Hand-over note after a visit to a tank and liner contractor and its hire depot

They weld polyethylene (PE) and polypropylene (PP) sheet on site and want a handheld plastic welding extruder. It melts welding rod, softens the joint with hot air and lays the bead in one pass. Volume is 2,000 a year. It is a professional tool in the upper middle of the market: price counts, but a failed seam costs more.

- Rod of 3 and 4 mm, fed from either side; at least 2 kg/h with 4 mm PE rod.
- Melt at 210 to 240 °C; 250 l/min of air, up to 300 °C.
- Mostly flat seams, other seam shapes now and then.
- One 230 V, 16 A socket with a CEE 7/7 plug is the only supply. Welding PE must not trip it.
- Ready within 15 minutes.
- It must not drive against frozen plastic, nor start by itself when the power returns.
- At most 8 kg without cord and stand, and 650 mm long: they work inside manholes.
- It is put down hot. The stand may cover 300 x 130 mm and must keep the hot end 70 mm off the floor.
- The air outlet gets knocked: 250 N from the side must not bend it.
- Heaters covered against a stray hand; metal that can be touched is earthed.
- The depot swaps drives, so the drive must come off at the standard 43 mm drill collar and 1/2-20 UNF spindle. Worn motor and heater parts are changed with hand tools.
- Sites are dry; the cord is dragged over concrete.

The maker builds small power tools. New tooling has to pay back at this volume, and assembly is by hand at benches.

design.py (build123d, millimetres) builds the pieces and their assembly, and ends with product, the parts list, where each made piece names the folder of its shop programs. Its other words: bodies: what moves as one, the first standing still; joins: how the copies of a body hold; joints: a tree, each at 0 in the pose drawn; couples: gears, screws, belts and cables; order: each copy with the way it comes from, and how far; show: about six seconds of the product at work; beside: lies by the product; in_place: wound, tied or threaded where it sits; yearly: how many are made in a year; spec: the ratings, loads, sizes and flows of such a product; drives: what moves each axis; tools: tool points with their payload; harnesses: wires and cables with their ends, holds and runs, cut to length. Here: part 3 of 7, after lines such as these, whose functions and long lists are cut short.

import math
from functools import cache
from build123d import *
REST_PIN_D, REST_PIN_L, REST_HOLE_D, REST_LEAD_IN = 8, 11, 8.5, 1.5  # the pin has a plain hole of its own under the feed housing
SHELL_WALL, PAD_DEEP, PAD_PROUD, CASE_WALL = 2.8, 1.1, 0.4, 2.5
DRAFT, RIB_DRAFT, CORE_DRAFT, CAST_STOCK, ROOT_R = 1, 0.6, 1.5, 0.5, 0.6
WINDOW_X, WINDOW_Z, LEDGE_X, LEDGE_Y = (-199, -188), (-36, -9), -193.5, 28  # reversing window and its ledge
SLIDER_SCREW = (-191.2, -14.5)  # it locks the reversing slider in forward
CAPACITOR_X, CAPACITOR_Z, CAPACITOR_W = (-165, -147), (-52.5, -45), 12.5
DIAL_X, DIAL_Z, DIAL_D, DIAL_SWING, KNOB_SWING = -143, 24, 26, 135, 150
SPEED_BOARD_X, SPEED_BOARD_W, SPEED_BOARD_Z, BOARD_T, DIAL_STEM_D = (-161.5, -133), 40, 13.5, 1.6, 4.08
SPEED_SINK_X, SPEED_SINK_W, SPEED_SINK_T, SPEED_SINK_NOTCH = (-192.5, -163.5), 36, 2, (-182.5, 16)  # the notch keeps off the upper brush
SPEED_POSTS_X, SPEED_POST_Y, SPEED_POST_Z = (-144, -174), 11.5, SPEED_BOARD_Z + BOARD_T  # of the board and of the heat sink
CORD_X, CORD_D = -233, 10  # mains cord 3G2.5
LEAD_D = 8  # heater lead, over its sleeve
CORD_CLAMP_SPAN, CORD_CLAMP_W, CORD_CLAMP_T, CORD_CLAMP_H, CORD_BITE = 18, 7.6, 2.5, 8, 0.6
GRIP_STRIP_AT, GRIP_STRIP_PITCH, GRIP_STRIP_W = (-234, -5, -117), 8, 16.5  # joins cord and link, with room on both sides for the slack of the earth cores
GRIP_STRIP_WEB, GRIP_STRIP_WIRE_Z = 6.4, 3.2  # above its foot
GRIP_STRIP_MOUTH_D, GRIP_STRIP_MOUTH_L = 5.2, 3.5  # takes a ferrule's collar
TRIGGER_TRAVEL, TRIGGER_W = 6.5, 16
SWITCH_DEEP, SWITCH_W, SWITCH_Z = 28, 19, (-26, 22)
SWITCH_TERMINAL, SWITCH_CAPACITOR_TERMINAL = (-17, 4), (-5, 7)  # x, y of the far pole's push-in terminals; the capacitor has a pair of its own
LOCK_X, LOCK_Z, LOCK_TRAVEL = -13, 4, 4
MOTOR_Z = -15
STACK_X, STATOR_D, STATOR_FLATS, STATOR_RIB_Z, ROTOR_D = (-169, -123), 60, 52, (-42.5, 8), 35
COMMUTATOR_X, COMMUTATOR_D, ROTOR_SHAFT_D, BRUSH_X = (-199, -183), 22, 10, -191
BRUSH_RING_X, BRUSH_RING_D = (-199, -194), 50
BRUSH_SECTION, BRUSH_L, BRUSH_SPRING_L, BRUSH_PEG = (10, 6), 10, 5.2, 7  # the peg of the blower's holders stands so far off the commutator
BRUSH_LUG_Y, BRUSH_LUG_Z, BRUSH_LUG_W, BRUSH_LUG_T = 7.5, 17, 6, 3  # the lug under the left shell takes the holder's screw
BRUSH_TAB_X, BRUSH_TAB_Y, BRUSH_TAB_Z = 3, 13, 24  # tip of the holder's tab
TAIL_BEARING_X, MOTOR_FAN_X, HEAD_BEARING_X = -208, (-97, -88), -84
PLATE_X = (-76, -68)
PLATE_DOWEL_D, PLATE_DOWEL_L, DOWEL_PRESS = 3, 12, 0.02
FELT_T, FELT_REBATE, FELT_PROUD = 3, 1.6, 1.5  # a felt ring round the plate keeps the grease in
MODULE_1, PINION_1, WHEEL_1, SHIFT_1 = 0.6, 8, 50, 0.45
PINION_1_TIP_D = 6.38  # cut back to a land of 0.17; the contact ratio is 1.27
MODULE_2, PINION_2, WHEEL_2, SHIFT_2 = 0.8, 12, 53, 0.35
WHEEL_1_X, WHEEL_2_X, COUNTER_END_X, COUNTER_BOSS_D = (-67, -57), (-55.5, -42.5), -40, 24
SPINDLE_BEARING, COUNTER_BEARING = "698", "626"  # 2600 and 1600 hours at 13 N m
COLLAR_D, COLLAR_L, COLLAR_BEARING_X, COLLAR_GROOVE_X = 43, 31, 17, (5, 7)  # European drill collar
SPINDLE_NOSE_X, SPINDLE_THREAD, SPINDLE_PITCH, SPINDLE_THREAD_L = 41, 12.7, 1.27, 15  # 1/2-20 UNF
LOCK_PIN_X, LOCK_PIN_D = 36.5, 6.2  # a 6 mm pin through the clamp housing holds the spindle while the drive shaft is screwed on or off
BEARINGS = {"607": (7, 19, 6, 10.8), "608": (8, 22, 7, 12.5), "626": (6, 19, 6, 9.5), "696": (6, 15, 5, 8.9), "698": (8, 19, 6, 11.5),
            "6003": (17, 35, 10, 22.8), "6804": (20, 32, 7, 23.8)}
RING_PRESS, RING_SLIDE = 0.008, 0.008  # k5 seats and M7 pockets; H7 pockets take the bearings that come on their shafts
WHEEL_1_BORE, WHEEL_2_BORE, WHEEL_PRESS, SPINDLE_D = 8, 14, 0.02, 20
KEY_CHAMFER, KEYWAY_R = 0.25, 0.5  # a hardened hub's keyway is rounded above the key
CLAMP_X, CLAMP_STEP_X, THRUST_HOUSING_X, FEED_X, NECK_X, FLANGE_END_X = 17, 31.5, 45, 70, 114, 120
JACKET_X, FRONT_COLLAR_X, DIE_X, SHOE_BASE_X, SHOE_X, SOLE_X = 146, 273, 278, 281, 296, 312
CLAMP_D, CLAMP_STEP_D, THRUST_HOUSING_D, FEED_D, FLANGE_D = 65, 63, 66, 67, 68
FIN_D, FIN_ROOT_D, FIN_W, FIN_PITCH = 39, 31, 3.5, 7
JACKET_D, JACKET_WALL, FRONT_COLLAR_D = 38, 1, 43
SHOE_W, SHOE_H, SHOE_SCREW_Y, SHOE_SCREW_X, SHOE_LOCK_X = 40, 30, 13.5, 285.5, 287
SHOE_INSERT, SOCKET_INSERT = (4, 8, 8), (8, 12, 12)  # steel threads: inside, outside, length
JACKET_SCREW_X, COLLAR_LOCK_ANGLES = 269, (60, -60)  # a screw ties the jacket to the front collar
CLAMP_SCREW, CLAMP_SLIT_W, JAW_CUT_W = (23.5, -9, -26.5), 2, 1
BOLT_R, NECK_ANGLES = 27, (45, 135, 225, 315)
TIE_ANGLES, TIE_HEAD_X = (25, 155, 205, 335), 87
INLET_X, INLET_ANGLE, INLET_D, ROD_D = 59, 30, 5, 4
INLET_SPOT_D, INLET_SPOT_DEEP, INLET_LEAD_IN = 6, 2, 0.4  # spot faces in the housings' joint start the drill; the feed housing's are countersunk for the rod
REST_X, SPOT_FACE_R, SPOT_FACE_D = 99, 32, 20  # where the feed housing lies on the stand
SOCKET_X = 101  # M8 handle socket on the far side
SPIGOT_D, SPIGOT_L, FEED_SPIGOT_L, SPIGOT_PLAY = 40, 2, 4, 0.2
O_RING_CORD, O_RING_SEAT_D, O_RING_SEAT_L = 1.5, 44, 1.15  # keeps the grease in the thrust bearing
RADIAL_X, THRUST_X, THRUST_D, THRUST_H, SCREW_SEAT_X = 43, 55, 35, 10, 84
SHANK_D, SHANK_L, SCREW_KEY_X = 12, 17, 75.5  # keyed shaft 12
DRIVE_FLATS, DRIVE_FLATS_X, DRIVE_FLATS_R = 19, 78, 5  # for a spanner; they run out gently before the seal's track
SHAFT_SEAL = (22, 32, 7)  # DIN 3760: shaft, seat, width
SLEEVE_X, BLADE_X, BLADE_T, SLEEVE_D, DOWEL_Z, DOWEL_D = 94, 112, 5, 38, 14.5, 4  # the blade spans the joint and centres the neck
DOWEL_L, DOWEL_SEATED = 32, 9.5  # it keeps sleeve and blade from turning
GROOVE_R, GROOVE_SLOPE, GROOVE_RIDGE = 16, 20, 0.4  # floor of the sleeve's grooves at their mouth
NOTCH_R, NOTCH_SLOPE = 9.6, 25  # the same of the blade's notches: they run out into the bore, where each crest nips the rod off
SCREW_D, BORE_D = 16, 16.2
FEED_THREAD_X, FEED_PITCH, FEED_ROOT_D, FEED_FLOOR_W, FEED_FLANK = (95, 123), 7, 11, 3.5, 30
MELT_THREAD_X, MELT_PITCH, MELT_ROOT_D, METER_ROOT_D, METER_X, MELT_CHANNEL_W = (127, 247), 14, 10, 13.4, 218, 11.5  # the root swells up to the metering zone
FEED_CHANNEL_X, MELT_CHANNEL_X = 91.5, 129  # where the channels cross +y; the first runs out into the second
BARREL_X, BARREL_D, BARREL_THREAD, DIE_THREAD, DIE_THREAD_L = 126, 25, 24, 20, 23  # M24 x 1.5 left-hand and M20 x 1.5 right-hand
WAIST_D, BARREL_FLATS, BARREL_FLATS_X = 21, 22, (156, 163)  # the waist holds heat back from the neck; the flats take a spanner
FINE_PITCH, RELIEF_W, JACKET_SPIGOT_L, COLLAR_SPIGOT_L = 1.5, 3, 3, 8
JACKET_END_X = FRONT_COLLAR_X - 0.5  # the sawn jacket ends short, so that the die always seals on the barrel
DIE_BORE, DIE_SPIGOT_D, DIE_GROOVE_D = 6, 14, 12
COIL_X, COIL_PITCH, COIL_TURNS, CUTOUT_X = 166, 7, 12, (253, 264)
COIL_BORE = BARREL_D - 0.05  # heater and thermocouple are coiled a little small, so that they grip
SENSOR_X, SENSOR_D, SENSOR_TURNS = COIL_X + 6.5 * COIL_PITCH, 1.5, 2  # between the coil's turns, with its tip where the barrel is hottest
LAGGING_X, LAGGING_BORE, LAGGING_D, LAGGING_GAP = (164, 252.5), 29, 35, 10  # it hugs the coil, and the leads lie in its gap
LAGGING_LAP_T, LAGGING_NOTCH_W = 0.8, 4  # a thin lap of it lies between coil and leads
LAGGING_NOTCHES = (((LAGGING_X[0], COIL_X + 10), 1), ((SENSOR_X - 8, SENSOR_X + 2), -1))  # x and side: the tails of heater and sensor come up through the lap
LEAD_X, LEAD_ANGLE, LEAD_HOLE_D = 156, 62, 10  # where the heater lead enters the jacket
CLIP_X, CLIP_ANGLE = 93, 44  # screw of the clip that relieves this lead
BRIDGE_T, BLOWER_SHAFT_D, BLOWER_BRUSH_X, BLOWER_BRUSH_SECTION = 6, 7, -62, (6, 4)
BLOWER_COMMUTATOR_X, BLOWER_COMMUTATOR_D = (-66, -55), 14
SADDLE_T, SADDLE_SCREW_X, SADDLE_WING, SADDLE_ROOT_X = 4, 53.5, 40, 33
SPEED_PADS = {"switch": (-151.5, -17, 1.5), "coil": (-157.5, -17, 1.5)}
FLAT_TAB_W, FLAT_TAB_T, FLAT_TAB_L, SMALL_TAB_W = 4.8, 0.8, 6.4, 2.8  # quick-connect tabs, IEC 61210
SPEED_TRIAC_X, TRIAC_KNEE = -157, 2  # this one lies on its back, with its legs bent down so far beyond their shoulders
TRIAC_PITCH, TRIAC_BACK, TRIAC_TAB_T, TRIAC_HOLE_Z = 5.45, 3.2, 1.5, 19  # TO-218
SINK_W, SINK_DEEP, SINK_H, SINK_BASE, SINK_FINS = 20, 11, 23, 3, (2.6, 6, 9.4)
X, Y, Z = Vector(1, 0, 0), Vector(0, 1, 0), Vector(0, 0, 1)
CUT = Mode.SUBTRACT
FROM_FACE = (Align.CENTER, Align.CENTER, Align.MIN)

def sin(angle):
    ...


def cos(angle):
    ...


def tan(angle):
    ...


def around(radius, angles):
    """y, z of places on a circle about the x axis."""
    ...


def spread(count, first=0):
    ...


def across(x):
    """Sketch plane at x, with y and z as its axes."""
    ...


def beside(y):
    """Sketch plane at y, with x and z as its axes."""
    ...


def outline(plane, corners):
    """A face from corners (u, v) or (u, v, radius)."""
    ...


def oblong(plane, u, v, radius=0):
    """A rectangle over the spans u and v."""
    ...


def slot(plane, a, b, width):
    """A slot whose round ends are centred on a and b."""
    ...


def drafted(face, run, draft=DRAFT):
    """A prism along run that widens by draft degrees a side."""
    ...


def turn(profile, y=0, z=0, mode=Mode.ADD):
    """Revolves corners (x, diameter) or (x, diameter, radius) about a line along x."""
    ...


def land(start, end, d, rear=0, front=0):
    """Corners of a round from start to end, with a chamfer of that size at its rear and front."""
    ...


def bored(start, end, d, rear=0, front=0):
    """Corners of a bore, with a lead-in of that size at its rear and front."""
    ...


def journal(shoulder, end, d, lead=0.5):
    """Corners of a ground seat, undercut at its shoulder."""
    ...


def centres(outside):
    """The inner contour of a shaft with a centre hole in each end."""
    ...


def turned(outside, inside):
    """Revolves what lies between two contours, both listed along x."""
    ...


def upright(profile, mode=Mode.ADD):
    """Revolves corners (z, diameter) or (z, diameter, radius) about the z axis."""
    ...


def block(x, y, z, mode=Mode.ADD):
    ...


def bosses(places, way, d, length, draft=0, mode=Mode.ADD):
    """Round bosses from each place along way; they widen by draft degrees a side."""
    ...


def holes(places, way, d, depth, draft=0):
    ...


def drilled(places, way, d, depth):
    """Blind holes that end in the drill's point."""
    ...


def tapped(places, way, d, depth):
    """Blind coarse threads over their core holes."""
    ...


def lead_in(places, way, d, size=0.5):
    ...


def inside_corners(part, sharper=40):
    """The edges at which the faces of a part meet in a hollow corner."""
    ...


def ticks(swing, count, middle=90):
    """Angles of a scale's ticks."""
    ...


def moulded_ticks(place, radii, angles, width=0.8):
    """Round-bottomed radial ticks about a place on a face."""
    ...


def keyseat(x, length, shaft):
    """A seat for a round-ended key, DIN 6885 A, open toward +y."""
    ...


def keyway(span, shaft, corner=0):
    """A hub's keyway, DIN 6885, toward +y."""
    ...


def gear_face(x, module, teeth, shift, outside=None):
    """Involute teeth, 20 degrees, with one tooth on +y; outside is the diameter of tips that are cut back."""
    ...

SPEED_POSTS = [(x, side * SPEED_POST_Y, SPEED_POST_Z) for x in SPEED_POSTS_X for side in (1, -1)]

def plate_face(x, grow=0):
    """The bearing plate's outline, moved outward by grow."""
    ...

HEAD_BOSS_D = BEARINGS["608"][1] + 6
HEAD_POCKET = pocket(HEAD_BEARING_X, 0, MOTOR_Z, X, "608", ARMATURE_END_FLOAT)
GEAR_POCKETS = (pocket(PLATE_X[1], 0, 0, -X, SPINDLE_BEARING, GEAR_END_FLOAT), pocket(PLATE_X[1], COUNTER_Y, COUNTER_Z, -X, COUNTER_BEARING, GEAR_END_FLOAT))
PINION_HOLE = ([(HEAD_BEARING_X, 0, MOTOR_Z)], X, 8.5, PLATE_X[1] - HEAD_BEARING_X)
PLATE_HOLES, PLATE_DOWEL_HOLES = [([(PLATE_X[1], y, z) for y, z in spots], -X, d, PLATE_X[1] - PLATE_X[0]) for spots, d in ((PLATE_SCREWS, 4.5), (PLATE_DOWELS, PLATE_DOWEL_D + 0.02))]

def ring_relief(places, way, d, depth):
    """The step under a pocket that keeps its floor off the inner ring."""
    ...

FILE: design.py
def make_bearing_plate():
    rear, front = PLATE_X
    with BuildPart() as plate:
        extrude(plate_face(rear), front - rear - FELT_T, dir=X)
        extrude(plate_face(front, -FELT_REBATE), FELT_T, dir=-X)
        bosses([(rear, 0, MOTOR_Z)], -X, HEAD_BOSS_D, rear - HEAD_BEARING_X)
        for seat in (HEAD_POCKET, *GEAR_POCKETS):
            holes(*seat)
            holes(*ring_relief(*seat))
            lead_in(*seat[:3])
        for hole in (PINION_HOLE, PLATE_HOLES, PLATE_DOWEL_HOLES):
            holes(*hole)
    return plate.part


def make_gear_felt():
    with BuildPart() as felt:
        extrude(plate_face(PLATE_X[1], FELT_PROUD), FELT_T, dir=-X)
        extrude(plate_face(PLATE_X[1], -FELT_REBATE), FELT_T, dir=-X, mode=CUT)
    return felt.part


# ======== Drill: gears


# Module, teeth, profile shift
MOTOR_PINION, COUNTER_WHEEL = (MODULE_1, PINION_1, SHIFT_1), (MODULE_1, WHEEL_1, -SHIFT_1)
COUNTER_PINION, SPINDLE_WHEEL = (MODULE_2, PINION_2, SHIFT_2), (MODULE_2, WHEEL_2, -SHIFT_2)
# Middle, length, shaft
SPINDLE_KEY, COUNTER_KEY = (sum(WHEEL_2_X) / 2 - 0.5, 10, WHEEL_2_BORE), (sum(WHEEL_1_X) / 2 - 0.5, 8, WHEEL_1_BORE)

SPINDLE_THREAD_X = (SPINDLE_NOSE_X + RELIEF_W, SPINDLE_NOSE_X + SPINDLE_THREAD_L)
# Shoulder, end, diameter
SPINDLE_SEATS = ((PLATE_X[1], PLATE_X[1] - BEARINGS[SPINDLE_BEARING][2], BEARINGS[SPINDLE_BEARING][0] + RING_PRESS), (WHEEL_2_X[1], WHEEL_2_X[0] - 1, WHEEL_2_BORE + WHEEL_PRESS),
                 (COLLAR_BEARING_X, SPINDLE_NOSE_X, BEARINGS["6003"][0] + RING_PRESS))
SPINDLE_OUTSIDE = (journal(*SPINDLE_SEATS[0]) + [(PLATE_X[1], 10), (WHEEL_2_X[0] - 1, 10, ROOT_R)] + journal(*SPINDLE_SEATS[1])
                   + land(WHEEL_2_X[1], COLLAR_BEARING_X, SPINDLE_D, 0.3, 0.3) + journal(*SPINDLE_SEATS[2])
                   + [(SPINDLE_NOSE_X, SPINDLE_THREAD - 1.9, ROOT_R), (SPINDLE_THREAD_X[0], SPINDLE_THREAD - 1.9)]
                   + land(*SPINDLE_THREAD_X, SPINDLE_THREAD, 0.8, 1))
SPINDLE_LOCK_HOLE = ([(LOCK_PIN_X, 0, -SPINDLE_D / 2)], Z, LOCK_PIN_D, SPINDLE_D + 2)


def make_spindle():
    with BuildPart() as spindle:
        turned(SPINDLE_OUTSIDE, centres(SPINDLE_OUTSIDE))
        keyseat(*SPINDLE_KEY)
        holes(*SPINDLE_LOCK_HOLE)
    return spindle.part


def wheel_bore(span, d):
    return bored(*span, d, 0.4, 0.4)


def keyed_wheel(span, gear, d):
    with BuildPart() as wheel:
        extrude(gear_face(span[0], *gear), span[1] - span[0], dir=X)
        turn([(span[0], 0), *wheel_bore(span, d), (span[1], 0)], mode=CUT)
        keyway(span, d, KEYWAY_R)
    return wheel.part


def make_spindle_wheel():
    return keyed_wheel(WHEEL_2_X, SPINDLE_WHEEL, WHEEL_2_BORE)


def make_counter_wheel():
    return keyed_wheel(WHEEL_1_X, COUNTER_WHEEL, WHEEL_1_BORE)


PINION_X = (WHEEL_1_X[1], COUNTER_END_X - 1)
COUNTER_SEATS = ((PLATE_X[1], PLATE_X[1] - BEARINGS[COUNTER_BEARING][2], BEARINGS[COUNTER_BEARING][0] + RING_PRESS), (WHEEL_1_X[1], PLATE_X[1], WHEEL_1_BORE + WHEEL_PRESS),
                 (COUNTER_END_X, COUNTER_END_X + BEARINGS[COUNTER_BEARING][2], BEARINGS[COUNTER_BEARING][0] + RING_PRESS))


def countershaft_outside(pinion_d):
    return (journal(*COUNTER_SEATS[0]) + journal(*COUNTER_SEATS[1], lead=0.3) + land(*PINION_X, pinion_d) + land(PINION_X[1], COUNTER_END_X, WHEEL_1_BORE - 0.4)
            + journal(*COUNTER_SEATS[2]))


def make_countershaft():
    outside = countershaft_outside(WHEEL_1_BORE)
    with BuildPart() as shaft:
        turned(outside, centres(outside))
        extrude(gear_face(PINION_X[0], *COUNTER_PINION), PINION_X[1] - PINION_X[0], dir=X)
        keyseat(*COUNTER_KEY)
    return shaft.part


# ======== Drill: motor, each piece about the motor's axis


def field_stack(x, d, flats, bore):
    """A two-pole laminated field with its coil slots."""
    with BuildPart() as field:
        with BuildSketch(across(x[0])):
            Circle(d / 2)
            Rectangle(2 * d, flats, mode=Mode.INTERSECT)
            with BuildSketch(mode=CUT):
                Circle(0.42 * d)
                Rectangle(0.5 * bore, d, mode=CUT)
            Circle(bore / 2, mode=CUT)
        extrude(amount=x[1] - x[0])
    return field.part


def field_coil(x, d, bore, head):
    """The coil round the upper pole of such a field."""
    neck = 0.25 * bore
    with BuildPart() as coil:
        extrude(oblong(Plane.XY.offset(0.2 * bore), (x[0] - head, x[1] + head), (-neck - head, neck + head), head), d, dir=Z)
        block(x, (-neck, neck), (0, d), CUT)
        turn([(x[0] - 2 * head, bore + 2), (x[0] - 2 * head, 0.83 * d), (x[1] + 2 * head, 0.83 * d), (x[1] + 2 * head, bore + 2)], mode=Mode.INTERSECT)
    return coil.part


def make_motor_field():
    return field_stack(STACK_X, STATOR_D, STATOR_FLATS, ROTOR_D + 1)


def make_motor_coil():
    return field_coil(STACK_X, STATOR_D, ROTOR_D + 1, 10)


def rotor_slots(x, d):
    """The twelve winding slots of a rotor."""
    with BuildSketch(across(x)) as slots:
        with PolarLocations(0, 12):
            add(outline(Plane.XY, [(0.27 * d, -0.03 * d), (0.45 * d, -0.078 * d, 0.04 * d), (0.45 * d, 0.078 * d, 0.04 * d), (0.27 * d, 0.03 * d)]))
    return slots.sketch


def rotor_stack(x, d):
    with BuildPart() as stack:
        with BuildSketch(across(x[0])):
            Circle(d / 2)
            with PolarLocations(d / 2, 12):
                Rectangle(0.12 * d, 0.05 * d, mode=CUT)
        extrude(amount=x[1] - x[0])
        extrude(rotor_slots(x[0], d), x[1] - x[0], dir=X, mode=CUT)
    return stack.part


def make_rotor_winding(x, d, shaft, head):
    """The copper in a rotor's slots, with its two heads."""
    with BuildPart() as winding:
        extrude(rotor_slots(x[0], d), x[1] - x[0], dir=X)
        for end, out in zip(x, (-head, head)):
            turn([(end, shaft), (end, d - 2), (end + 0.9 * out, d - 2, 0.55 * head), (end + out, shaft)])
    return winding.part


def make_armature():
    pinion, tail = PLATE_X[1] - 1, TAIL_BEARING_X + BEARINGS["607"][2]
    with BuildPart() as armature:
        turn([(TAIL_BEARING_X, 0), (TAIL_BEARING_X, 7), (tail, 7), *land(tail, HEAD_BEARING_X, ROTOR_SHAFT_D), (HEAD_BEARING_X, 8), (pinion, 8), (pinion, 0)])
        add(rotor_stack(STACK_X, ROTOR_D))
        block((MOTOR_FAN_X[0], HEAD_BEARING_X), (4.3, 6), (-5, 5), CUT)  # flat for the fan
        extrude(gear_face(pinion, *MOTOR_PINION, PINION_1_TIP_D), WHEEL_1_X[1] + 0.5 - pinion, dir=X)
    return armature.part


def make_commutator(x, d, shaft):
    with BuildPart() as commutator:
        with BuildSketch(across(x[0])):
            Circle(d / 2)
            Circle(shaft / 2, mode=CUT)
            with PolarLocations(d / 2, 24):
                Rectangle(1.6, 0.5, mode=CUT)
        extrude(amount=x[1] - x[0])
    return commutator.part


def flatted_bore(span, d, flat):
    """A bore with a flat toward +y and a lead-in at both ends."""
    with BuildSketch(across(span[0]), mode=Mode.PRIVATE) as section:
        Circle(d / 2)
        with Locations((flat + d / 2, 0)):
            Rectangle(d, d, mode=CUT)
    extrude(section.sketch, span[1] - span[0], dir=X, mode=CUT)
    for x, way in zip(span, (X, -X)):
        holes([(x, 0, 0)], way, d + 0.8, 0.4 / tan(15), -15)


MOTOR_FAN_D, MOTOR_FAN_BLADES = 56, 16

def make_motor_fan():
    (rear, front), nose = MOTOR_FAN_X, HEAD_BEARING_X - 0.2  # the hub is caught between the end of the shaft's flat and the head bearing
    with BuildPart() as fan:
        turn([(rear, 0), (rear, 14.4), (front - 2, 14.8, 1), (front - 2, MOTOR_FAN_D), (front, MOTOR_FAN_D), (front, 12.9), (nose, 12.4), (nose, 0)])
        with BuildSketch(across(front - 2)):
            with PolarLocations(MOTOR_FAN_D / 2 - 6.5, MOTOR_FAN_BLADES):
                SlotOverall(11.6, 1.4)
        extrude(amount=rear + 4 - front, taper=DRAFT)
        fillet(inside_corners(fan.part), 0.4)
        flatted_bore((rear, nose), 9.92, 4.3)
    return fan.part


BRUSH_SCREWS = [(BRUSH_RING_X[0], BRUSH_LUG_Y, side * BRUSH_LUG_Z) for side in (1, -1)]


def make_brush_ring():
    rear, front = BRUSH_RING_X
    with BuildPart() as ring:
        turn([(rear, 25), (rear, BRUSH_RING_D), (front, BRUSH_RING_D - 0.15), (front, BRUSH_RING_D - 4), (rear + 2, BRUSH_RING_D - 4.2, 0.6), (rear + 2, 25)])
        block((rear + 2, front), (-4.05, 4.05), (-30, 30), CUT)  # seats of the holders
        holes(BRUSH_SCREWS, X, 3.2, 2, DRAFT)
        add(drafted(oblong(across(rear), (-30, -22), (-2, 3)), X * (front - rear)), mode=CUT)  # notch for the slider
    return ring.part


def brush_box(section, commutator):
    """The guide of a brush, over the origin, which lies on the motor's axis."""
    (x, y), top = [size / 2 for size in section], commutator / 2 + BRUSH_L + BRUSH_SPRING_L
    block((-x - 1, x + 1), (-y - 1, y + 1), (commutator / 2 + 1.5, top + 0.8))
    block((-x - 0.05, x + 0.05), (-y - 0.05, y + 0.05), (0, top), CUT)


BRUSH_LUGS = [(-BRUSH_SECTION[0] / 2 - 1, side * BRUSH_LUG_Y, BRUSH_LUG_Z) for side in (-1, 1)]


def make_brush_holder():  # with its screw out, it slides forward off the ring and lifts out of the open shell; the armature stays in
    with BuildPart() as holder:
        extrude(slot(across(BRUSH_LUGS[0][0]), *[lug[1:] for lug in BRUSH_LUGS], BRUSH_LUG_W), BRUSH_LUG_T, dir=X)
        Box(*BRUSH_SECTION, BRUSH_RING_D, mode=CUT)
        with Locations((BRUSH_TAB_X, 0, BRUSH_TAB_Z)):  # a tab on each side, as it has a lug on each
            Box(SMALL_TAB_W, 2 * BRUSH_TAB_Y, FLAT_TAB_T)
        brush_box(BRUSH_SECTION, COMMUTATOR_D)
        holes(BRUSH_LUGS, X, 3, BRUSH_LUG_T)
    return holder.part


def make_blower_brush_holder():
    peg = Vector(-BLOWER_BRUSH_SECTION[0] / 2 - 1, 0, BLOWER_COMMUTATOR_D / 2 + BRUSH_PEG)
    with BuildPart() as holder:
        brush_box(BLOWER_BRUSH_SECTION, BLOWER_COMMUTATOR_D)
        bosses([peg], -X, 3, 2)
        bosses([peg - X * 2], -X, 4.5, 0.6)  # the peg's end, peened over
    return holder.part


def make_brush(section, commutator):
    with BuildPart() as brush:
        Box(*section, commutator / 2 + BRUSH_L, align=FROM_FACE)
        holes([(-section[0], 0, 0)], X, commutator + 0.02, 2 * section[0])
    return brush.part


def wire_coil(outside, wire, length, turns):
    """An open coil along z from 0."""
    r, pitch = (outside - wire) / 2, (length - wire) / turns
    path = Edge.make_helix(pitch, pitch, r, (0, 0, wire / 2))
    with BuildPart() as coil:
        with BuildSketch(Plane(path @ 0, z_dir=path % 0)):
            Circle(wire / 2)
        sweep(path=Wire([Pos(0, 0, k * pitch) * path for k in range(turns)]), is_frenet=True, clean=False)
    return coil.part


def make_brush_spring(section):  # free length 12
    return wire_coil(section[1] - 0.5, 0.075 * section[1], BRUSH_SPRING_L, 6)


# ======== Drill: controls and cord


def make_reverse_slider():
    (x, z), (rear, front) = SLIDER_SCREW, WINDOW_X
    with BuildSketch(beside(-LEDGE_Y)) as hollow:  # cored from the back, round the screw's boss
        add(oblong(Plane.XY, (rear + 2.2, x - 0.5), (z - 4, z + 4)))
        with Locations((x, z)):
            Circle(3, mode=CUT)
        fillet(hollow.vertices(), 0.45)
    with BuildPart() as slider:
        extrude(oblong(beside(-LEDGE_Y), (rear + 0.2, front - 0.2), (z - 5.3, z + 5.3), 1), 5.5, taper=2)
        extrude(hollow.sketch, 3.7, taper=DRAFT, mode=CUT)
        fillet(inside_corners(slider.part), 0.3)
        add(drafted(oblong(beside(-LEDGE_Y), (rear + 0.2, rear + 2.2), (z - 2.5, z + 2.5)), Y * 5.7, -DRAFT))  # peg in the brush ring
        holes([(rear, -LEDGE_Y - 5.6, z + side * 3.5) for side in (-1, 1)], X, 1.3, front - rear)
        holes([(x, -LEDGE_Y, z)], -Y, 2.4, 6, DRAFT)
        holes([(x, -LEDGE_Y - 3.5, z)], -Y, 4.4, 3)
    return slider.part


def make_speed_dial():
    top = 2.6
    with BuildPart() as dial:
        upright([(-8.5, 0), (-8.5, DIAL_STEM_D - 0.5), (-7, DIAL_STEM_D), (-4, DIAL_STEM_D), (0.6, DIAL_STEM_D + 0.2, ROOT_R), (0.6, DIAL_D - 5, 1), (0, DIAL_D - 3.8),
                 (0, DIAL_D), (top, DIAL_D - 0.4, 1), (top, 0)])
        add(drafted(slot(Plane.XY.offset(top), (6 - DIAL_D / 2, 0), (DIAL_D / 2 - 6, 0), 4), Z * 1.4, -15))  # finger bar
        fillet(inside_corners(dial.part), ROOT_R)
        moulded_ticks(Pos(0, 0, top), (DIAL_D / 2 - 3, DIAL_D / 2 + 1), ticks(DIAL_SWING, 7, 0))
        extrude(oblong(beside(0), (1.2, 4), (-10, -3.5), 0.5), 3, dir=Y, both=True, mode=CUT)  # flat
    return dial.part


def lead_holes(pads):
    for x, y, d in pads:
        holes([(x, y, 0)], Z, d, BOARD_T)


def triac_legs(x, y):
    return [(x + k * TRIAC_PITCH, y, 1.5) for k in (-1, 0, 1)]


def sink_pins(x, y):
    return [(x + side * (SINK_W / 2 - 1.5), y + TRIAC_BACK + SINK_BASE / 2, 1.4) for side in (-1, 1)]


SPEED_TRIAC_LEGS = [(x, y, d) for y, x, d in triac_legs(0, SPEED_TRIAC_X)]
SPEED_SINK_THREAD = ([(SPEED_TRIAC_X - TRIAC_KNEE - TRIAC_HOLE_Z, 0, SPEED_POST_Z)], -Z, 3, SPEED_SINK_T + 1.5)


def make_speed_board():
    with BuildPart() as board:
        extrude(oblong(Plane.XY, SPEED_BOARD_X, (-SPEED_BOARD_W / 2, SPEED_BOARD_W / 2), 2), BOARD_T, dir=Z)
        holes([(x, y, 0) for x, y, _ in SPEED_POSTS[:2]], Z, 2.4, BOARD_T)
        lead_holes([*SPEED_PADS.values(), *SPEED_TRIAC_LEGS])
    return board.part


def speed_sink_blank():
    (rear, front), (floor, notch) = SPEED_SINK_X, SPEED_SINK_NOTCH
    side = [(floor, notch / 2, 2), (rear, notch / 2, 2), (rear, SPEED_SINK_W / 2, 4), (front, SPEED_SINK_W / 2, 2)]
    with BuildPart() as sink:
        extrude(outline(Plane.XY.offset(SPEED_POST_Z), [*side, *[(x, -y, radius) for x, y, radius in side[::-1]]]), SPEED_SINK_T, dir=-Z)
        holes(SPEED_POSTS[2:], -Z, 2.4, SPEED_SINK_T)
    return sink.part


def make_speed_heat_sink():  # 20 cm2 in the motor's cooling air, 9 K/W for the triac's 5 W
    with BuildPart() as sink:
        add(speed_sink_blank())
        holes(*SPEED_SINK_THREAD)
    return sink.part


def make_speed_trimmer():
    with BuildPart() as body:
        upright([(0, 0), (0, 15), (4.4, 15), (4.4, 7.1), (0.3, 7.1), (0.3, 0)])
    return body.part


def make_speed_trimmer_rotor():
    with BuildPart() as rotor:
        upright([(0.3, 4), (0.3, 7), (4.9, 7), (4.9, 4)])
        block((1.2, 2.5), (-2, 2), (0.3, 4.9))
    return rotor.part


def make_trigger_switch():
    with BuildPart() as body:
        block((-SWITCH_DEEP, 0), (-SWITCH_W / 2, SWITCH_W / 2), SWITCH_Z)
        block((-3 - TRIGGER_TRAVEL, 0), (-TRIGGER_W / 2 - 0.1, TRIGGER_W / 2 + 0.1), (-23.6, 19.1), CUT)
        holes([(LOCK_X, SWITCH_W / 2, LOCK_Z)], -Y, 5.1, 4 + LOCK_TRAVEL)
        (x, y), (small_x, small_y) = SWITCH_TERMINAL, SWITCH_CAPACITOR_TERMINAL
        for z, way in zip(SWITCH_Z, (Z, -Z)):
            holes([(x, side * y, z) for side in (-1, 1)], way, 3, 5)
        holes([(small_x, side * small_y, SWITCH_Z[1]) for side in (-1, 1)], -Z, 2, 2.5)
    return body.part


def make_trigger():
    with BuildPart() as trigger:
        extrude(outline(Plane.XY.offset(-23.5), [(-3, -TRIGGER_W / 2), (18, -TRIGGER_W / 2, 4), (18, TRIGGER_W / 2, 4), (-3, TRIGGER_W / 2)]), 42.5, dir=Z)
        extrude(outline(beside(0), [(7, -23.5), (19, -18.5), (19, -23.5)]), TRIGGER_W, dir=Y, both=True, mode=CUT)
        holes([(167, -TRIGGER_W, 0)], Y, 300, 2 * TRIGGER_W)  # hollow for the fingers
    return trigger.part


def make_lock_button():
    with BuildPart() as button:
        upright([(-4, 0), (-4, 5), (LOCK_TRAVEL, 5), (LOCK_TRAVEL, 8.5), (15, 8.5, 1), (15, 0)])
    return button.part


def make_capacitor():
    with BuildPart() as capacitor:
        extrude(oblong(Plane.XY.offset(CAPACITOR_Z[0]), CAPACITOR_X, (-CAPACITOR_W / 2, CAPACITOR_W / 2), 0.6), CAPACITOR_Z[1] - CAPACITOR_Z[0], dir=Z)
    return capacitor.part


def make_cord_sleeve():
    with BuildPart() as sleeve:
        upright([(-7, CORD_D + 1.5), (-7, 15, 1), (-3, 21, 3), (0, 22), (0, 15), (SHELL_WALL, 15), (SHELL_WALL, 18), (SHELL_WALL + 2.5, 18), (SHELL_WALL + 2.5, CORD_D), (-3, CORD_D)])
    return sleeve.part


def make_grip_strip():  # three poles along x
    poles, half = [k * GRIP_STRIP_PITCH for k in (-1, 0, 1)], GRIP_STRIP_W / 2
    shafts = [(x, y, 13) for x in poles for y in (-4.2, 4.2)]
    with BuildPart() as strip:
        block((poles[0], poles[-1]), (-3, 3), (0, GRIP_STRIP_WEB))
        for x in poles:
            block((x - 3.5, x + 3.5), (-half, half), (0, GRIP_STRIP_WEB))
        bosses(shafts, -Z, 5.8, 7)
        holes(shafts, -Z, 4.2, 3.2)
        for side in (-1, 1):
            mouths = [(x, side * half, GRIP_STRIP_WIRE_Z) for x in poles]
            holes(mouths, Y * -side, 3.6, half - 0.5)
            holes(mouths, Y * -side, GRIP_STRIP_MOUTH_D, GRIP_STRIP_MOUTH_L)
        holes([(side * GRIP_STRIP_PITCH / 2, 0, 0) for side in (-1, 1)], Z, 2.7, GRIP_STRIP_WEB)
    return strip.part


def make_cord_clamp():
    ends = [(side * CORD_CLAMP_SPAN / 2, 0) for side in (-1, 1)]
    with BuildPart() as clamp:
        add(drafted(slot(Plane.XY, *ends, CORD_CLAMP_W), -Z * CORD_CLAMP_T, -DRAFT))
        bosses([(x, 0, -CORD_CLAMP_H) for x, _ in ends], Z, 5.8, 6, DRAFT)
        add(drafted(slot(Plane.XY.offset(-CORD_CLAMP_T), (-3.5, 0), (3.5, 0), 2.2), -Z * CORD_BITE, -30))  # bites the sheath
        fillet(inside_corners(clamp.part), ROOT_R)
        holes([(x, 0, 0) for x, _ in ends], -Z, 3.2, 10, RIB_DRAFT)
    return clamp.part


# ======== Extruder


def inlet(side):
    """Mouth and direction of the rod inlet on that side of the screw."""
    return Vector(INLET_X, side * THRUST_HOUSING_D / 2, 0), Vector(cos(INLET_ANGLE), -side * sin(INLET_ANGLE), 0)


def inlet_start(side, into):
    """Where an inlet crosses the housings' joint, and its direction into the housing ahead (1) or behind (-1)."""
    mouth, way = inlet(side)
    return mouth + way * ((FEED_X - INLET_X) / cos(INLET_ANGLE)), way * into


def drill_inlets(into):
    for side in (-1, 1):
        start, way = inlet_start(side, into)
        floor = [start + way * INLET_SPOT_DEEP]
        holes(floor, -way, INLET_SPOT_D, 2 * INLET_SPOT_DEEP)
        holes(floor, way, INLET_D, (SLEEVE_X - FEED_X) / cos(INLET_ANGLE))
        if into > 0:
            lead_in(floor, way, INLET_D, INLET_LEAD_IN)


def bolt_circle(x, angles):
    return [(x, y, z) for y, z in around(BOLT_R, angles)]


def spigot(shoulder, length):
    return land(shoulder - length, shoulder, SPIGOT_D - 0.04, rear=0.5)


RECESS_DEEP = SPIGOT_L + SPIGOT_PLAY
JACKET_SPIGOT_D = JACKET_D - 2 * JACKET_WALL - 0.2

# Holes are given as places, way, diameter, depth.
CLAMP_OUTSIDE = land(CLAMP_X, CLAMP_STEP_X, CLAMP_D, 0.5, 0.3) + land(CLAMP_STEP_X, THRUST_HOUSING_X, CLAMP_STEP_D, front=0.3)
CLAMP_INSIDE = (bored(CLAMP_X, CLAMP_STEP_X, COLLAR_D, rear=0.8) + bored(CLAMP_STEP_X, THRUST_HOUSING_X - RECESS_DEEP, 29)
                + bored(THRUST_HOUSING_X - RECESS_DEEP, THRUST_HOUSING_X, SPIGOT_D, front=0.5))
CLAMP_HEAD_SEAT = ([(CLAMP_SCREW[0], -CLAMP_D / 2, CLAMP_SCREW[2])], Y, 10.5, CLAMP_D / 2 + CLAMP_SCREW[1])
CLAMP_CLEARANCE, CLAMP_THREAD = ([CLAMP_SCREW], Y, 6.6, -CLAMP_SCREW[1]), ([(CLAMP_SCREW[0], CLAMP_SLIT_W / 2, CLAMP_SCREW[2])], Y, 6, 24)
TIE_THREADS = (bolt_circle(THRUST_HOUSING_X, TIE_ANGLES), -X, 4, 9.5)
CLAMP_LOCK_HOLE = ([(LOCK_PIN_X, 0, -CLAMP_STEP_D / 2)], Z, LOCK_PIN_D, 22)


def make_clamp_housing():
    with BuildPart() as housing:
        turned(CLAMP_OUTSIDE, CLAMP_INSIDE)
        block((CLAMP_X, CLAMP_STEP_X), (-CLAMP_SLIT_W / 2, CLAMP_SLIT_W / 2), (-CLAMP_D, 0), CUT)  # the slit
        block((CLAMP_STEP_X - JAW_CUT_W / 2, CLAMP_STEP_X + JAW_CUT_W / 2), (-CLAMP_D, CLAMP_D), (-CLAMP_D, 0), CUT)  # frees the two jaws
        for hole in (CLAMP_HEAD_SEAT, CLAMP_CLEARANCE, CLAMP_THREAD, CLAMP_LOCK_HOLE):
            holes(*hole)
        tapped(*TIE_THREADS)
    return housing.part


RADIAL_END_X, THRUST_FLOOR_X = RADIAL_X + BEARINGS["6804"][2], FEED_X - FEED_SPIGOT_L - SPIGOT_PLAY
THRUST_OUTSIDE = spigot(THRUST_HOUSING_X, SPIGOT_L) + land(THRUST_HOUSING_X, FEED_X, THRUST_HOUSING_D, 0.8, 1.5)
THRUST_INSIDE = (bored(RADIAL_X, RADIAL_END_X, BEARINGS["6804"][1], rear=0.5) + bored(RADIAL_END_X, THRUST_X, 26) + bored(THRUST_X, THRUST_X + 3.5, THRUST_D, front=0.4)
                 + bored(THRUST_X + 3.5, THRUST_FLOOR_X, THRUST_D + 2) + bored(THRUST_FLOOR_X, FEED_X - O_RING_SEAT_L, SPIGOT_D)
                 + bored(FEED_X - O_RING_SEAT_L, FEED_X, O_RING_SEAT_D))
TIE_HOLES = (bolt_circle(FEED_X, TIE_ANGLES), -X, 4.5, FEED_X - THRUST_HOUSING_X)
SADDLE_THREADS = [([(SADDLE_SCREW_X, y * THRUST_HOUSING_D / 2, z * THRUST_HOUSING_D / 2)], Vector(0, -y, -z), 5, 11) for y, z in around(1, (90 - SADDLE_WING, 90 + SADDLE_WING))]


def make_thrust_housing():
    with BuildPart() as housing:
        turned(THRUST_OUTSIDE, THRUST_INSIDE)
        holes(*TIE_HOLES)
        drill_inlets(into=-1)
        for thread in SADDLE_THREADS:
            tapped(*thread)
    return housing.part


SEAL_END_X, SCREW_COLLAR_X = FEED_X + SHAFT_SEAL[2], SCREW_SEAT_X + 3
FEED_OUTSIDE = spigot(FEED_X, FEED_SPIGOT_L) + land(FEED_X, NECK_X, FEED_D, 2, 0.5)
FEED_INSIDE = (bored(FEED_X - FEED_SPIGOT_L, FEED_X - 0.5, 34) + bored(FEED_X - 0.5, SEAL_END_X, SHAFT_SEAL[1], rear=0.5) + bored(SEAL_END_X, SCREW_COLLAR_X + 0.5, SHAFT_SEAL[0] + 1)
               + bored(SCREW_COLLAR_X + 0.5, SLEEVE_X, SCREW_D + 1) + bored(SLEEVE_X, NECK_X, SLEEVE_D, front=0.3))
FEED_TIE_SEATS, FEED_TIE_HOLES = (bolt_circle(NECK_X, TIE_ANGLES), -X, 7.5, NECK_X - TIE_HEAD_X), (bolt_circle(TIE_HEAD_X, TIE_ANGLES), -X, 4.5, TIE_HEAD_X - FEED_X)
NECK_THREADS, DOWEL_SEAT = (bolt_circle(NECK_X, NECK_ANGLES), -X, 5, 12), ([(SLEEVE_X, 0, DOWEL_Z)], -X, DOWEL_D - DOWEL_PRESS, DOWEL_SEATED + 1)
SOCKET_AT, REST_AT = (SOCKET_X, SPOT_FACE_R, 0), (REST_X, 0, -SPOT_FACE_R)
SOCKET_THREAD, REST_HOLE = ([SOCKET_AT], -Y, SOCKET_INSERT[1], 18), ([REST_AT], Z, REST_HOLE_D, 15)
CLIP_WAY = Vector(0, cos(CLIP_ANGLE), sin(CLIP_ANGLE))
CLIP_THREAD = ([X * CLIP_X + CLIP_WAY * (FEED_D / 2)], -CLIP_WAY, 5, 9)


def make_feed_housing():
    with BuildPart() as housing:
        turned(FEED_OUTSIDE, FEED_INSIDE)
        for hole in (FEED_TIE_SEATS, FEED_TIE_HOLES, REST_HOLE):
            holes(*hole)
        lead_in(*REST_HOLE[:3], REST_LEAD_IN)
        tapped(*SOCKET_THREAD)
        for places, way, _, _ in (SOCKET_THREAD, REST_HOLE):
            holes(places, -way, SPOT_FACE_D, 3)
        tapped(*NECK_THREADS)
        tapped(*CLIP_THREAD)
        drilled(*DOWEL_SEAT)
        drill_inlets(into=1)
    return housing.part


DRIVE_FLANGE_X, HUB_FLOOR_X, DRIVE_THREAD_L = (THRUST_X + THRUST_H, THRUST_X + THRUST_H + 3.5), SCREW_SEAT_X - SHANK_L - 0.5, SPINDLE_THREAD_L + 3
DRIVE_SEATS = ((DRIVE_FLANGE_X[0], SPINDLE_NOSE_X, BEARINGS["6804"][0] + 1.5 * RING_PRESS), (DRIVE_FLANGE_X[1], SCREW_SEAT_X, SHAFT_SEAL[0]))
DRIVE_OUTSIDE = land(SPINDLE_NOSE_X, DRIVE_FLANGE_X[0], DRIVE_SEATS[0][2], rear=0.5) + land(*DRIVE_FLANGE_X, 32, 0.3, 0.3) + journal(*DRIVE_SEATS[1], lead=1)
DRIVE_CORE_D = 11.5
DRIVE_HUB = bored(HUB_FLOOR_X - RELIEF_W, HUB_FLOOR_X, 16) + bored(HUB_FLOOR_X, SCREW_SEAT_X, SHANK_D, front=0.5)  # keyed hub 12, with room for the broach's chips


def make_drive_shaft():
    thread_end = SPINDLE_NOSE_X + DRIVE_THREAD_L
    with BuildPart() as shaft:
        turned(DRIVE_OUTSIDE, bored(SPINDLE_NOSE_X, thread_end, SPINDLE_THREAD, rear=0.4) + bored(thread_end, DRIVE_HUB[0][0], DRIVE_CORE_D) + DRIVE_HUB)
        keyway((HUB_FLOOR_X - 1, SCREW_SEAT_X), SHANK_D)
        for side in (-1, 1):
            flat = oblong(beside(0), (DRIVE_FLATS_X - DRIVE_FLATS_R, SCREW_SEAT_X + 2 * DRIVE_FLATS_R), (side * DRIVE_FLATS / 2, side * 1.5 * DRIVE_FLATS), DRIVE_FLATS_R)
            extrude(flat, DRIVE_FLATS, dir=Y, both=True, mode=CUT)
    return shaft.part


def flighted(span, pitch, first, root_d, floor, flank):
    """A length of screw with a left-hand channel, floor wide at its root, that crosses +y at first."""
    crest = SCREW_D / 2 + 0.3
    top = floor / 2 + (crest - root_d / 2) * tan(flank)
    channel = outline(Plane.XY, [(-floor / 2, root_d / 2), (floor / 2, root_d / 2), (top, crest), (-top, crest)])
    path = Plane.YZ * Edge.make_helix(pitch, pitch, SCREW_D / 2, lefthand=True)
    one_turn = Solid.sweep(channel, Wire([path]), is_frenet=True)
    with BuildPart() as length:
        turn([(span[0], 0), *land(*span, SCREW_D), (span[1], 0)])
        for k in range(math.floor((span[0] - top - first) / pitch), math.ceil((span[1] + top - first) / pitch)):
            add(Pos(first + k * pitch, 0, 0) * one_turn, mode=CUT, clean=False)
    return length.part


SCREW_KEY, SCREW_SHANK, SCREW_TIP_X = (SCREW_KEY_X, 14, SHANK_D), (SCREW_SEAT_X, SCREW_SEAT_X - SHANK_L, SHANK_D - 0.03), MELT_THREAD_X[1] + 13
SCREW_TAIL = journal(*SCREW_SHANK) + land(SCREW_SEAT_X, SCREW_COLLAR_X, 20, rear=0.3) + [(SCREW_COLLAR_X, FEED_ROOT_D - 0.2, 1.5), (FEED_THREAD_X[0], FEED_ROOT_D - 0.2)]
SCREW_WAIST = land(FEED_THREAD_X[1], MELT_THREAD_X[0], MELT_ROOT_D - 0.2)
SCREW_NOSE = [*land(MELT_THREAD_X[1], SCREW_TIP_X - 8, METER_ROOT_D), (SCREW_TIP_X, 3)]


def make_screw():
    root = [(MELT_THREAD_X[0], MELT_ROOT_D), (METER_X, METER_ROOT_D)]
    with BuildPart() as screw:
        turn([(SCREW_TAIL[0][0], 0), *SCREW_TAIL, *SCREW_WAIST, *root, *SCREW_NOSE[1:], (SCREW_TIP_X, 0)])
        keyseat(*SCREW_KEY)
        add(flighted(FEED_THREAD_X, FEED_PITCH, FEED_CHANNEL_X, FEED_ROOT_D, FEED_FLOOR_W, FEED_FLANK), clean=False)  # sharp crests bite the rod
        add(flighted(MELT_THREAD_X, MELT_PITCH, MELT_CHANNEL_X, MELT_ROOT_D - 1, MELT_CHANNEL_W, 0), clean=False)
    return screw.part


SLEEVE_FIT_D = SLEEVE_D - 0.07
SLEEVE_OUTSIDE, SLEEVE_INSIDE = land(SLEEVE_X, BLADE_X, SLEEVE_FIT_D, 0.8, 0.3), bored(SLEEVE_X, BLADE_X, BORE_D, rear=0.5)
BLADE_OUTSIDE, BLADE_INSIDE = land(BLADE_X, BLADE_X + BLADE_T, SLEEVE_FIT_D, 0.3, 0.5), bored(BLADE_X, BLADE_X + BLADE_T, BORE_D)
DOWEL_HOLE_D = DOWEL_D + 0.1
# Section of a groove, outward from its floor and across: a ridge on the floor keeps the rod from twisting
GROOVE_SECTION = ((-9, -INLET_D / 2, 0.2), (0, -INLET_D / 2, 1.8), (0, -GROOVE_RIDGE, 0.2), (-GROOVE_RIDGE, 0), (0, GROOVE_RIDGE, 0.2), (0, INLET_D / 2, 1.8), (-9, INLET_D / 2, 0.2))
# The same of a notch, raked to a cutting edge on the side that the flights sweep the rod to
NOTCH_SECTION = ((-3.8, -2.7), (0, -2.7, 1), (0, 4.4, 0.8), (-3.8, 1.1))
SLEEVE_GROOVES, BLADE_NOTCHES = (SLEEVE_X, GROOVE_R, GROOVE_SLOPE, GROOVE_SECTION), (BLADE_X, NOTCH_R, NOTCH_SLOPE, NOTCH_SECTION)


def groove_mouths(x, floor_r, slope):
    """The floor of the far and of the near groove at its mouth, with x along the groove."""
    return [Rot(angle, 0, 0) * Pos(x, floor_r, 0) * Rot(0, 0, -slope) for angle in spread(2)]


def rod_grooves(x, floor_r, slope, section):
    """A groove for each inlet, which slopes inward from its mouth at x."""
    for mouth in groove_mouths(x, floor_r, slope):
        extrude(mouth * outline(across(0), section), SLEEVE_D, both=True, mode=CUT)


def make_feed_sleeve():
    with BuildPart() as sleeve:
        turned(SLEEVE_OUTSIDE, SLEEVE_INSIDE)
        rod_grooves(*SLEEVE_GROOVES)
        holes([(SLEEVE_X, 0, DOWEL_Z)], X, DOWEL_HOLE_D, BLADE_X - SLEEVE_X)
    return sleeve.part


def make_blade():
    with BuildPart() as blade:
        turned(BLADE_OUTSIDE, BLADE_INSIDE)
        rod_grooves(*BLADE_NOTCHES)
        holes([(BLADE_X, 0, DOWEL_Z)], X, DOWEL_HOLE_D, BLADE_T)
    return blade.part


def fin(front):
    """A cooling fin with the gap behind it."""
    return land(front - FIN_PITCH, front - FIN_W, FIN_ROOT_D) + [(front - FIN_W, FIN_D, 0.5), (front, FIN_D, 0.5)]


FINS_X, NECK_END_X = [JACKET_X - k * FIN_PITCH for k in (2, 1, 0)], JACKET_X + JACKET_SPIGOT_L
NECK_OUTSIDE = (land(NECK_X, FLANGE_END_X, FLANGE_D, 0.5, 0.5) + [(FLANGE_END_X, FIN_D, 1.5), (FINS_X[0] - FIN_PITCH, FIN_D, 0.5)]
                + [corner for x in FINS_X for corner in fin(x)] + land(JACKET_X, NECK_END_X, JACKET_SPIGOT_D, front=0.5))
NECK_HOLES = (bolt_circle(NECK_X, NECK_ANGLES), X, 5.5, FLANGE_END_X - NECK_X)


def neck_inside(thread_d):
    floor = BLADE_X + BLADE_T
    return (bored(NECK_X, floor, SLEEVE_D, rear=0.3) + [(floor, BORE_D + 1), (floor + 2, BORE_D), (BARREL_X, BORE_D)]
            + bored(BARREL_X, BARREL_X + RELIEF_W, BARREL_THREAD + 0.5) + [(BARREL_X + RELIEF_W, thread_d), *thread_mouth(NECK_END_X, BARREL_THREAD, thread_d)])


def thread_mouth(x, major, d):
    """Corners of the lead-in of an inside thread that opens toward +x and is bored to d."""
    mouth = major + 0.6
    return [(x - (mouth - d) / 2, d), (x, mouth)]


def make_finned_neck():
    with BuildPart() as neck:
        turned(NECK_OUTSIDE, neck_inside(BARREL_THREAD))
        holes(*NECK_HOLES)
    return neck.part


BARREL_THREAD_X, DIE_FLOOR_X = (BARREL_X, NECK_END_X + 0.5 - RELIEF_W), DIE_X - DIE_THREAD_L - RELIEF_W
BARREL_OUTSIDE = (land(*BARREL_THREAD_X, BARREL_THREAD, 1, 0.9) + [(x, WAIST_D, ROOT_R) for x in (BARREL_THREAD_X[1], BARREL_FLATS_X[0])]
                  + land(BARREL_FLATS_X[0], DIE_X, BARREL_D, front=0.5))


def barrel_inside(thread_d):
    return (bored(BARREL_X, DIE_FLOOR_X, BORE_D) + [(x, DIE_THREAD + 0.4, ROOT_R) for x in (DIE_FLOOR_X, DIE_FLOOR_X + RELIEF_W)]
            + [(DIE_FLOOR_X + RELIEF_W, thread_d), *thread_mouth(DIE_X, DIE_THREAD, thread_d)])


def make_barrel():  # tightened to 80 N m, the die to 25; the screw's drag and the undoing of the die both tighten it
    with BuildPart() as barrel:
        turned(BARREL_OUTSIDE, barrel_inside(DIE_THREAD))
        for side in (-1, 1):
            block((BARREL_FLATS_X[0] - 1, BARREL_FLATS_X[1]), (side * BARREL_FLATS / 2, side * BARREL_D), (-BARREL_D, BARREL_D), CUT)
    return barrel.part


def barrel_turns(x, r, count):
    """A path at the coil's pitch that begins on +y."""
    path = across(x) * Edge.make_helix(COIL_PITCH, COIL_PITCH, r)
    return Wire([Pos(k * COIL_PITCH, 0, 0) * path for k in range(count)])


def make_barrel_heater():
    r = COIL_BORE / 2
    with BuildPart() as coil:
        sweep(oblong(Plane.XY, (COIL_X - 2.1, COIL_X + 2.1), (r, r + 2.2)), barrel_turns(COIL_X, r, COIL_TURNS), is_frenet=True, clean=False)
    return coil.part


def make_barrel_sensor():
    path = barrel_turns(SENSOR_X, (COIL_BORE + SENSOR_D) / 2, SENSOR_TURNS)
    with BuildPart() as sensor:
        with BuildSketch(Plane(path @ 0, z_dir=path % 0)):
            Circle(SENSOR_D / 2)
        sweep(path=path, is_frenet=True, clean=False)
    return sensor.part

def make_barrel_cutout():
    with BuildPart() as cutout:
        turned(land(CUTOUT_X[0] + 3, CUTOUT_X[1] - 3, BARREL_D + 1.2), bored(CUTOUT_X[0] + 3, CUTOUT_X[1] - 3, BARREL_D))
        extrude(oblong(across(CUTOUT_X[0]), (-3.5, 3.5), (BARREL_D / 2, BARREL_D / 2 + 4), 1), CUTOUT_X[1] - CUTOUT_X[0], dir=X)
    return cutout.part


def make_barrel_lagging():
    with BuildPart() as gap:
        turned(land(*LAGGING_X, JACKET_D), bored(*LAGGING_X, LAGGING_BORE + 2 * LAGGING_LAP_T))
        block(LAGGING_X, (0, JACKET_D), (-LAGGING_GAP / 2, LAGGING_GAP / 2), Mode.INTERSECT)
    with BuildPart() as lagging:
        turned(land(*LAGGING_X, LAGGING_D), bored(*LAGGING_X, LAGGING_BORE))
        add(gap.part, mode=CUT)
        for x, side in LAGGING_NOTCHES:
            block(x, (0, JACKET_D), sorted((side * LAGGING_GAP / 2, side * (LAGGING_GAP / 2 - LAGGING_NOTCH_W))), CUT)
    return lagging.part


JACKET_SCREW_WAYS = (-Z, Y)  # the second is the stay's
JACKET_HOLES = [([X * x + out * (JACKET_D / 2)], -out, d, 6)
                for x, out, d in ((LEAD_X, Vector(0, cos(LEAD_ANGLE), sin(LEAD_ANGLE)), LEAD_HOLE_D), *[(JACKET_SCREW_X, out, 4.2) for out in JACKET_SCREW_WAYS])]


def make_jacket():
    with BuildPart() as jacket:
        turned(land(JACKET_X, JACKET_END_X, JACKET_D), bored(JACKET_X, JACKET_END_X, JACKET_D - 2 * JACKET_WALL))
        for hole in JACKET_HOLES:
            holes(*hole)
    return jacket.part


def make_lead_grommet():  # it follows the jacket's curve
    wall, span, middle = (JACKET_D - 2 * JACKET_WALL, JACKET_D), (LEAD_X - LEAD_HOLE_D, LEAD_X + LEAD_HOLE_D), [(LEAD_X, 0, 0)]
    with BuildPart() as groove:
        turned(land(*span, wall[1]), bored(*span, wall[0]))
        holes(middle, Y, LEAD_HOLE_D, JACKET_D)
    with BuildPart() as grommet:
        turned(land(*span, wall[1] + 3), bored(*span, wall[0] - 1.6))
        bosses(middle, Y, LEAD_HOLE_D + 2, JACKET_D, mode=Mode.INTERSECT)
        add(groove.part, mode=CUT)
        holes(middle, Y, LEAD_D, JACKET_D)
    return grommet.part


FRONT_COLLAR_OUTSIDE = land(FRONT_COLLAR_X - COLLAR_SPIGOT_L, FRONT_COLLAR_X, JACKET_SPIGOT_D, rear=0.5) + land(FRONT_COLLAR_X, DIE_X, FRONT_COLLAR_D, 0.5, 0.8)
FRONT_COLLAR_INSIDE = bored(FRONT_COLLAR_X - COLLAR_SPIGOT_L, DIE_X, BARREL_D + 0.1, rear=0.5)
COLLAR_LOCK_X, COLLAR_LOCK_WAYS = (FRONT_COLLAR_X + DIE_X) / 2, [Vector(0, y, z) for y, z in around(1, COLLAR_LOCK_ANGLES)]
FRONT_COLLAR_THREADS = [*[([X * JACKET_SCREW_X + out * (JACKET_SPIGOT_D / 2)], -out, 4, 8) for out in JACKET_SCREW_WAYS],
                        *[([X * COLLAR_LOCK_X + out * (FRONT_COLLAR_D / 2)], -out, 3, 10.5) for out in COLLAR_LOCK_WAYS]]


def make_front_collar():
    with BuildPart() as collar:
        turned(FRONT_COLLAR_OUTSIDE, FRONT_COLLAR_INSIDE)
        for thread in FRONT_COLLAR_THREADS:
            holes(*thread)
    return collar.part


DIE_ENDS, DIE_THREAD_X, DIE_GROOVE_X = (DIE_FLOOR_X + 0.2, SHOE_X - 0.1), (DIE_X - DIE_THREAD_L, DIE_X - RELIEF_W), (SHOE_LOCK_X - 2.6, SHOE_LOCK_X + 2.6)
DIE_FLANGE_D, DIE_FLATS = 30, 27  # for the spanner
DIE_OUTSIDE = (land(DIE_ENDS[0], DIE_THREAD_X[0], DIE_THREAD - 2.2)[:1] + land(*DIE_THREAD_X, DIE_THREAD, 1.1, 0.9) + land(DIE_THREAD_X[1], DIE_X, DIE_THREAD - 2.2)
               + land(DIE_X, SHOE_BASE_X, DIE_FLANGE_D) + land(SHOE_BASE_X, DIE_GROOVE_X[0], DIE_SPIGOT_D - 0.06) + land(*DIE_GROOVE_X, DIE_GROOVE_D)
               + land(DIE_GROOVE_X[1], DIE_ENDS[1], DIE_SPIGOT_D - 0.06, front=0.5))
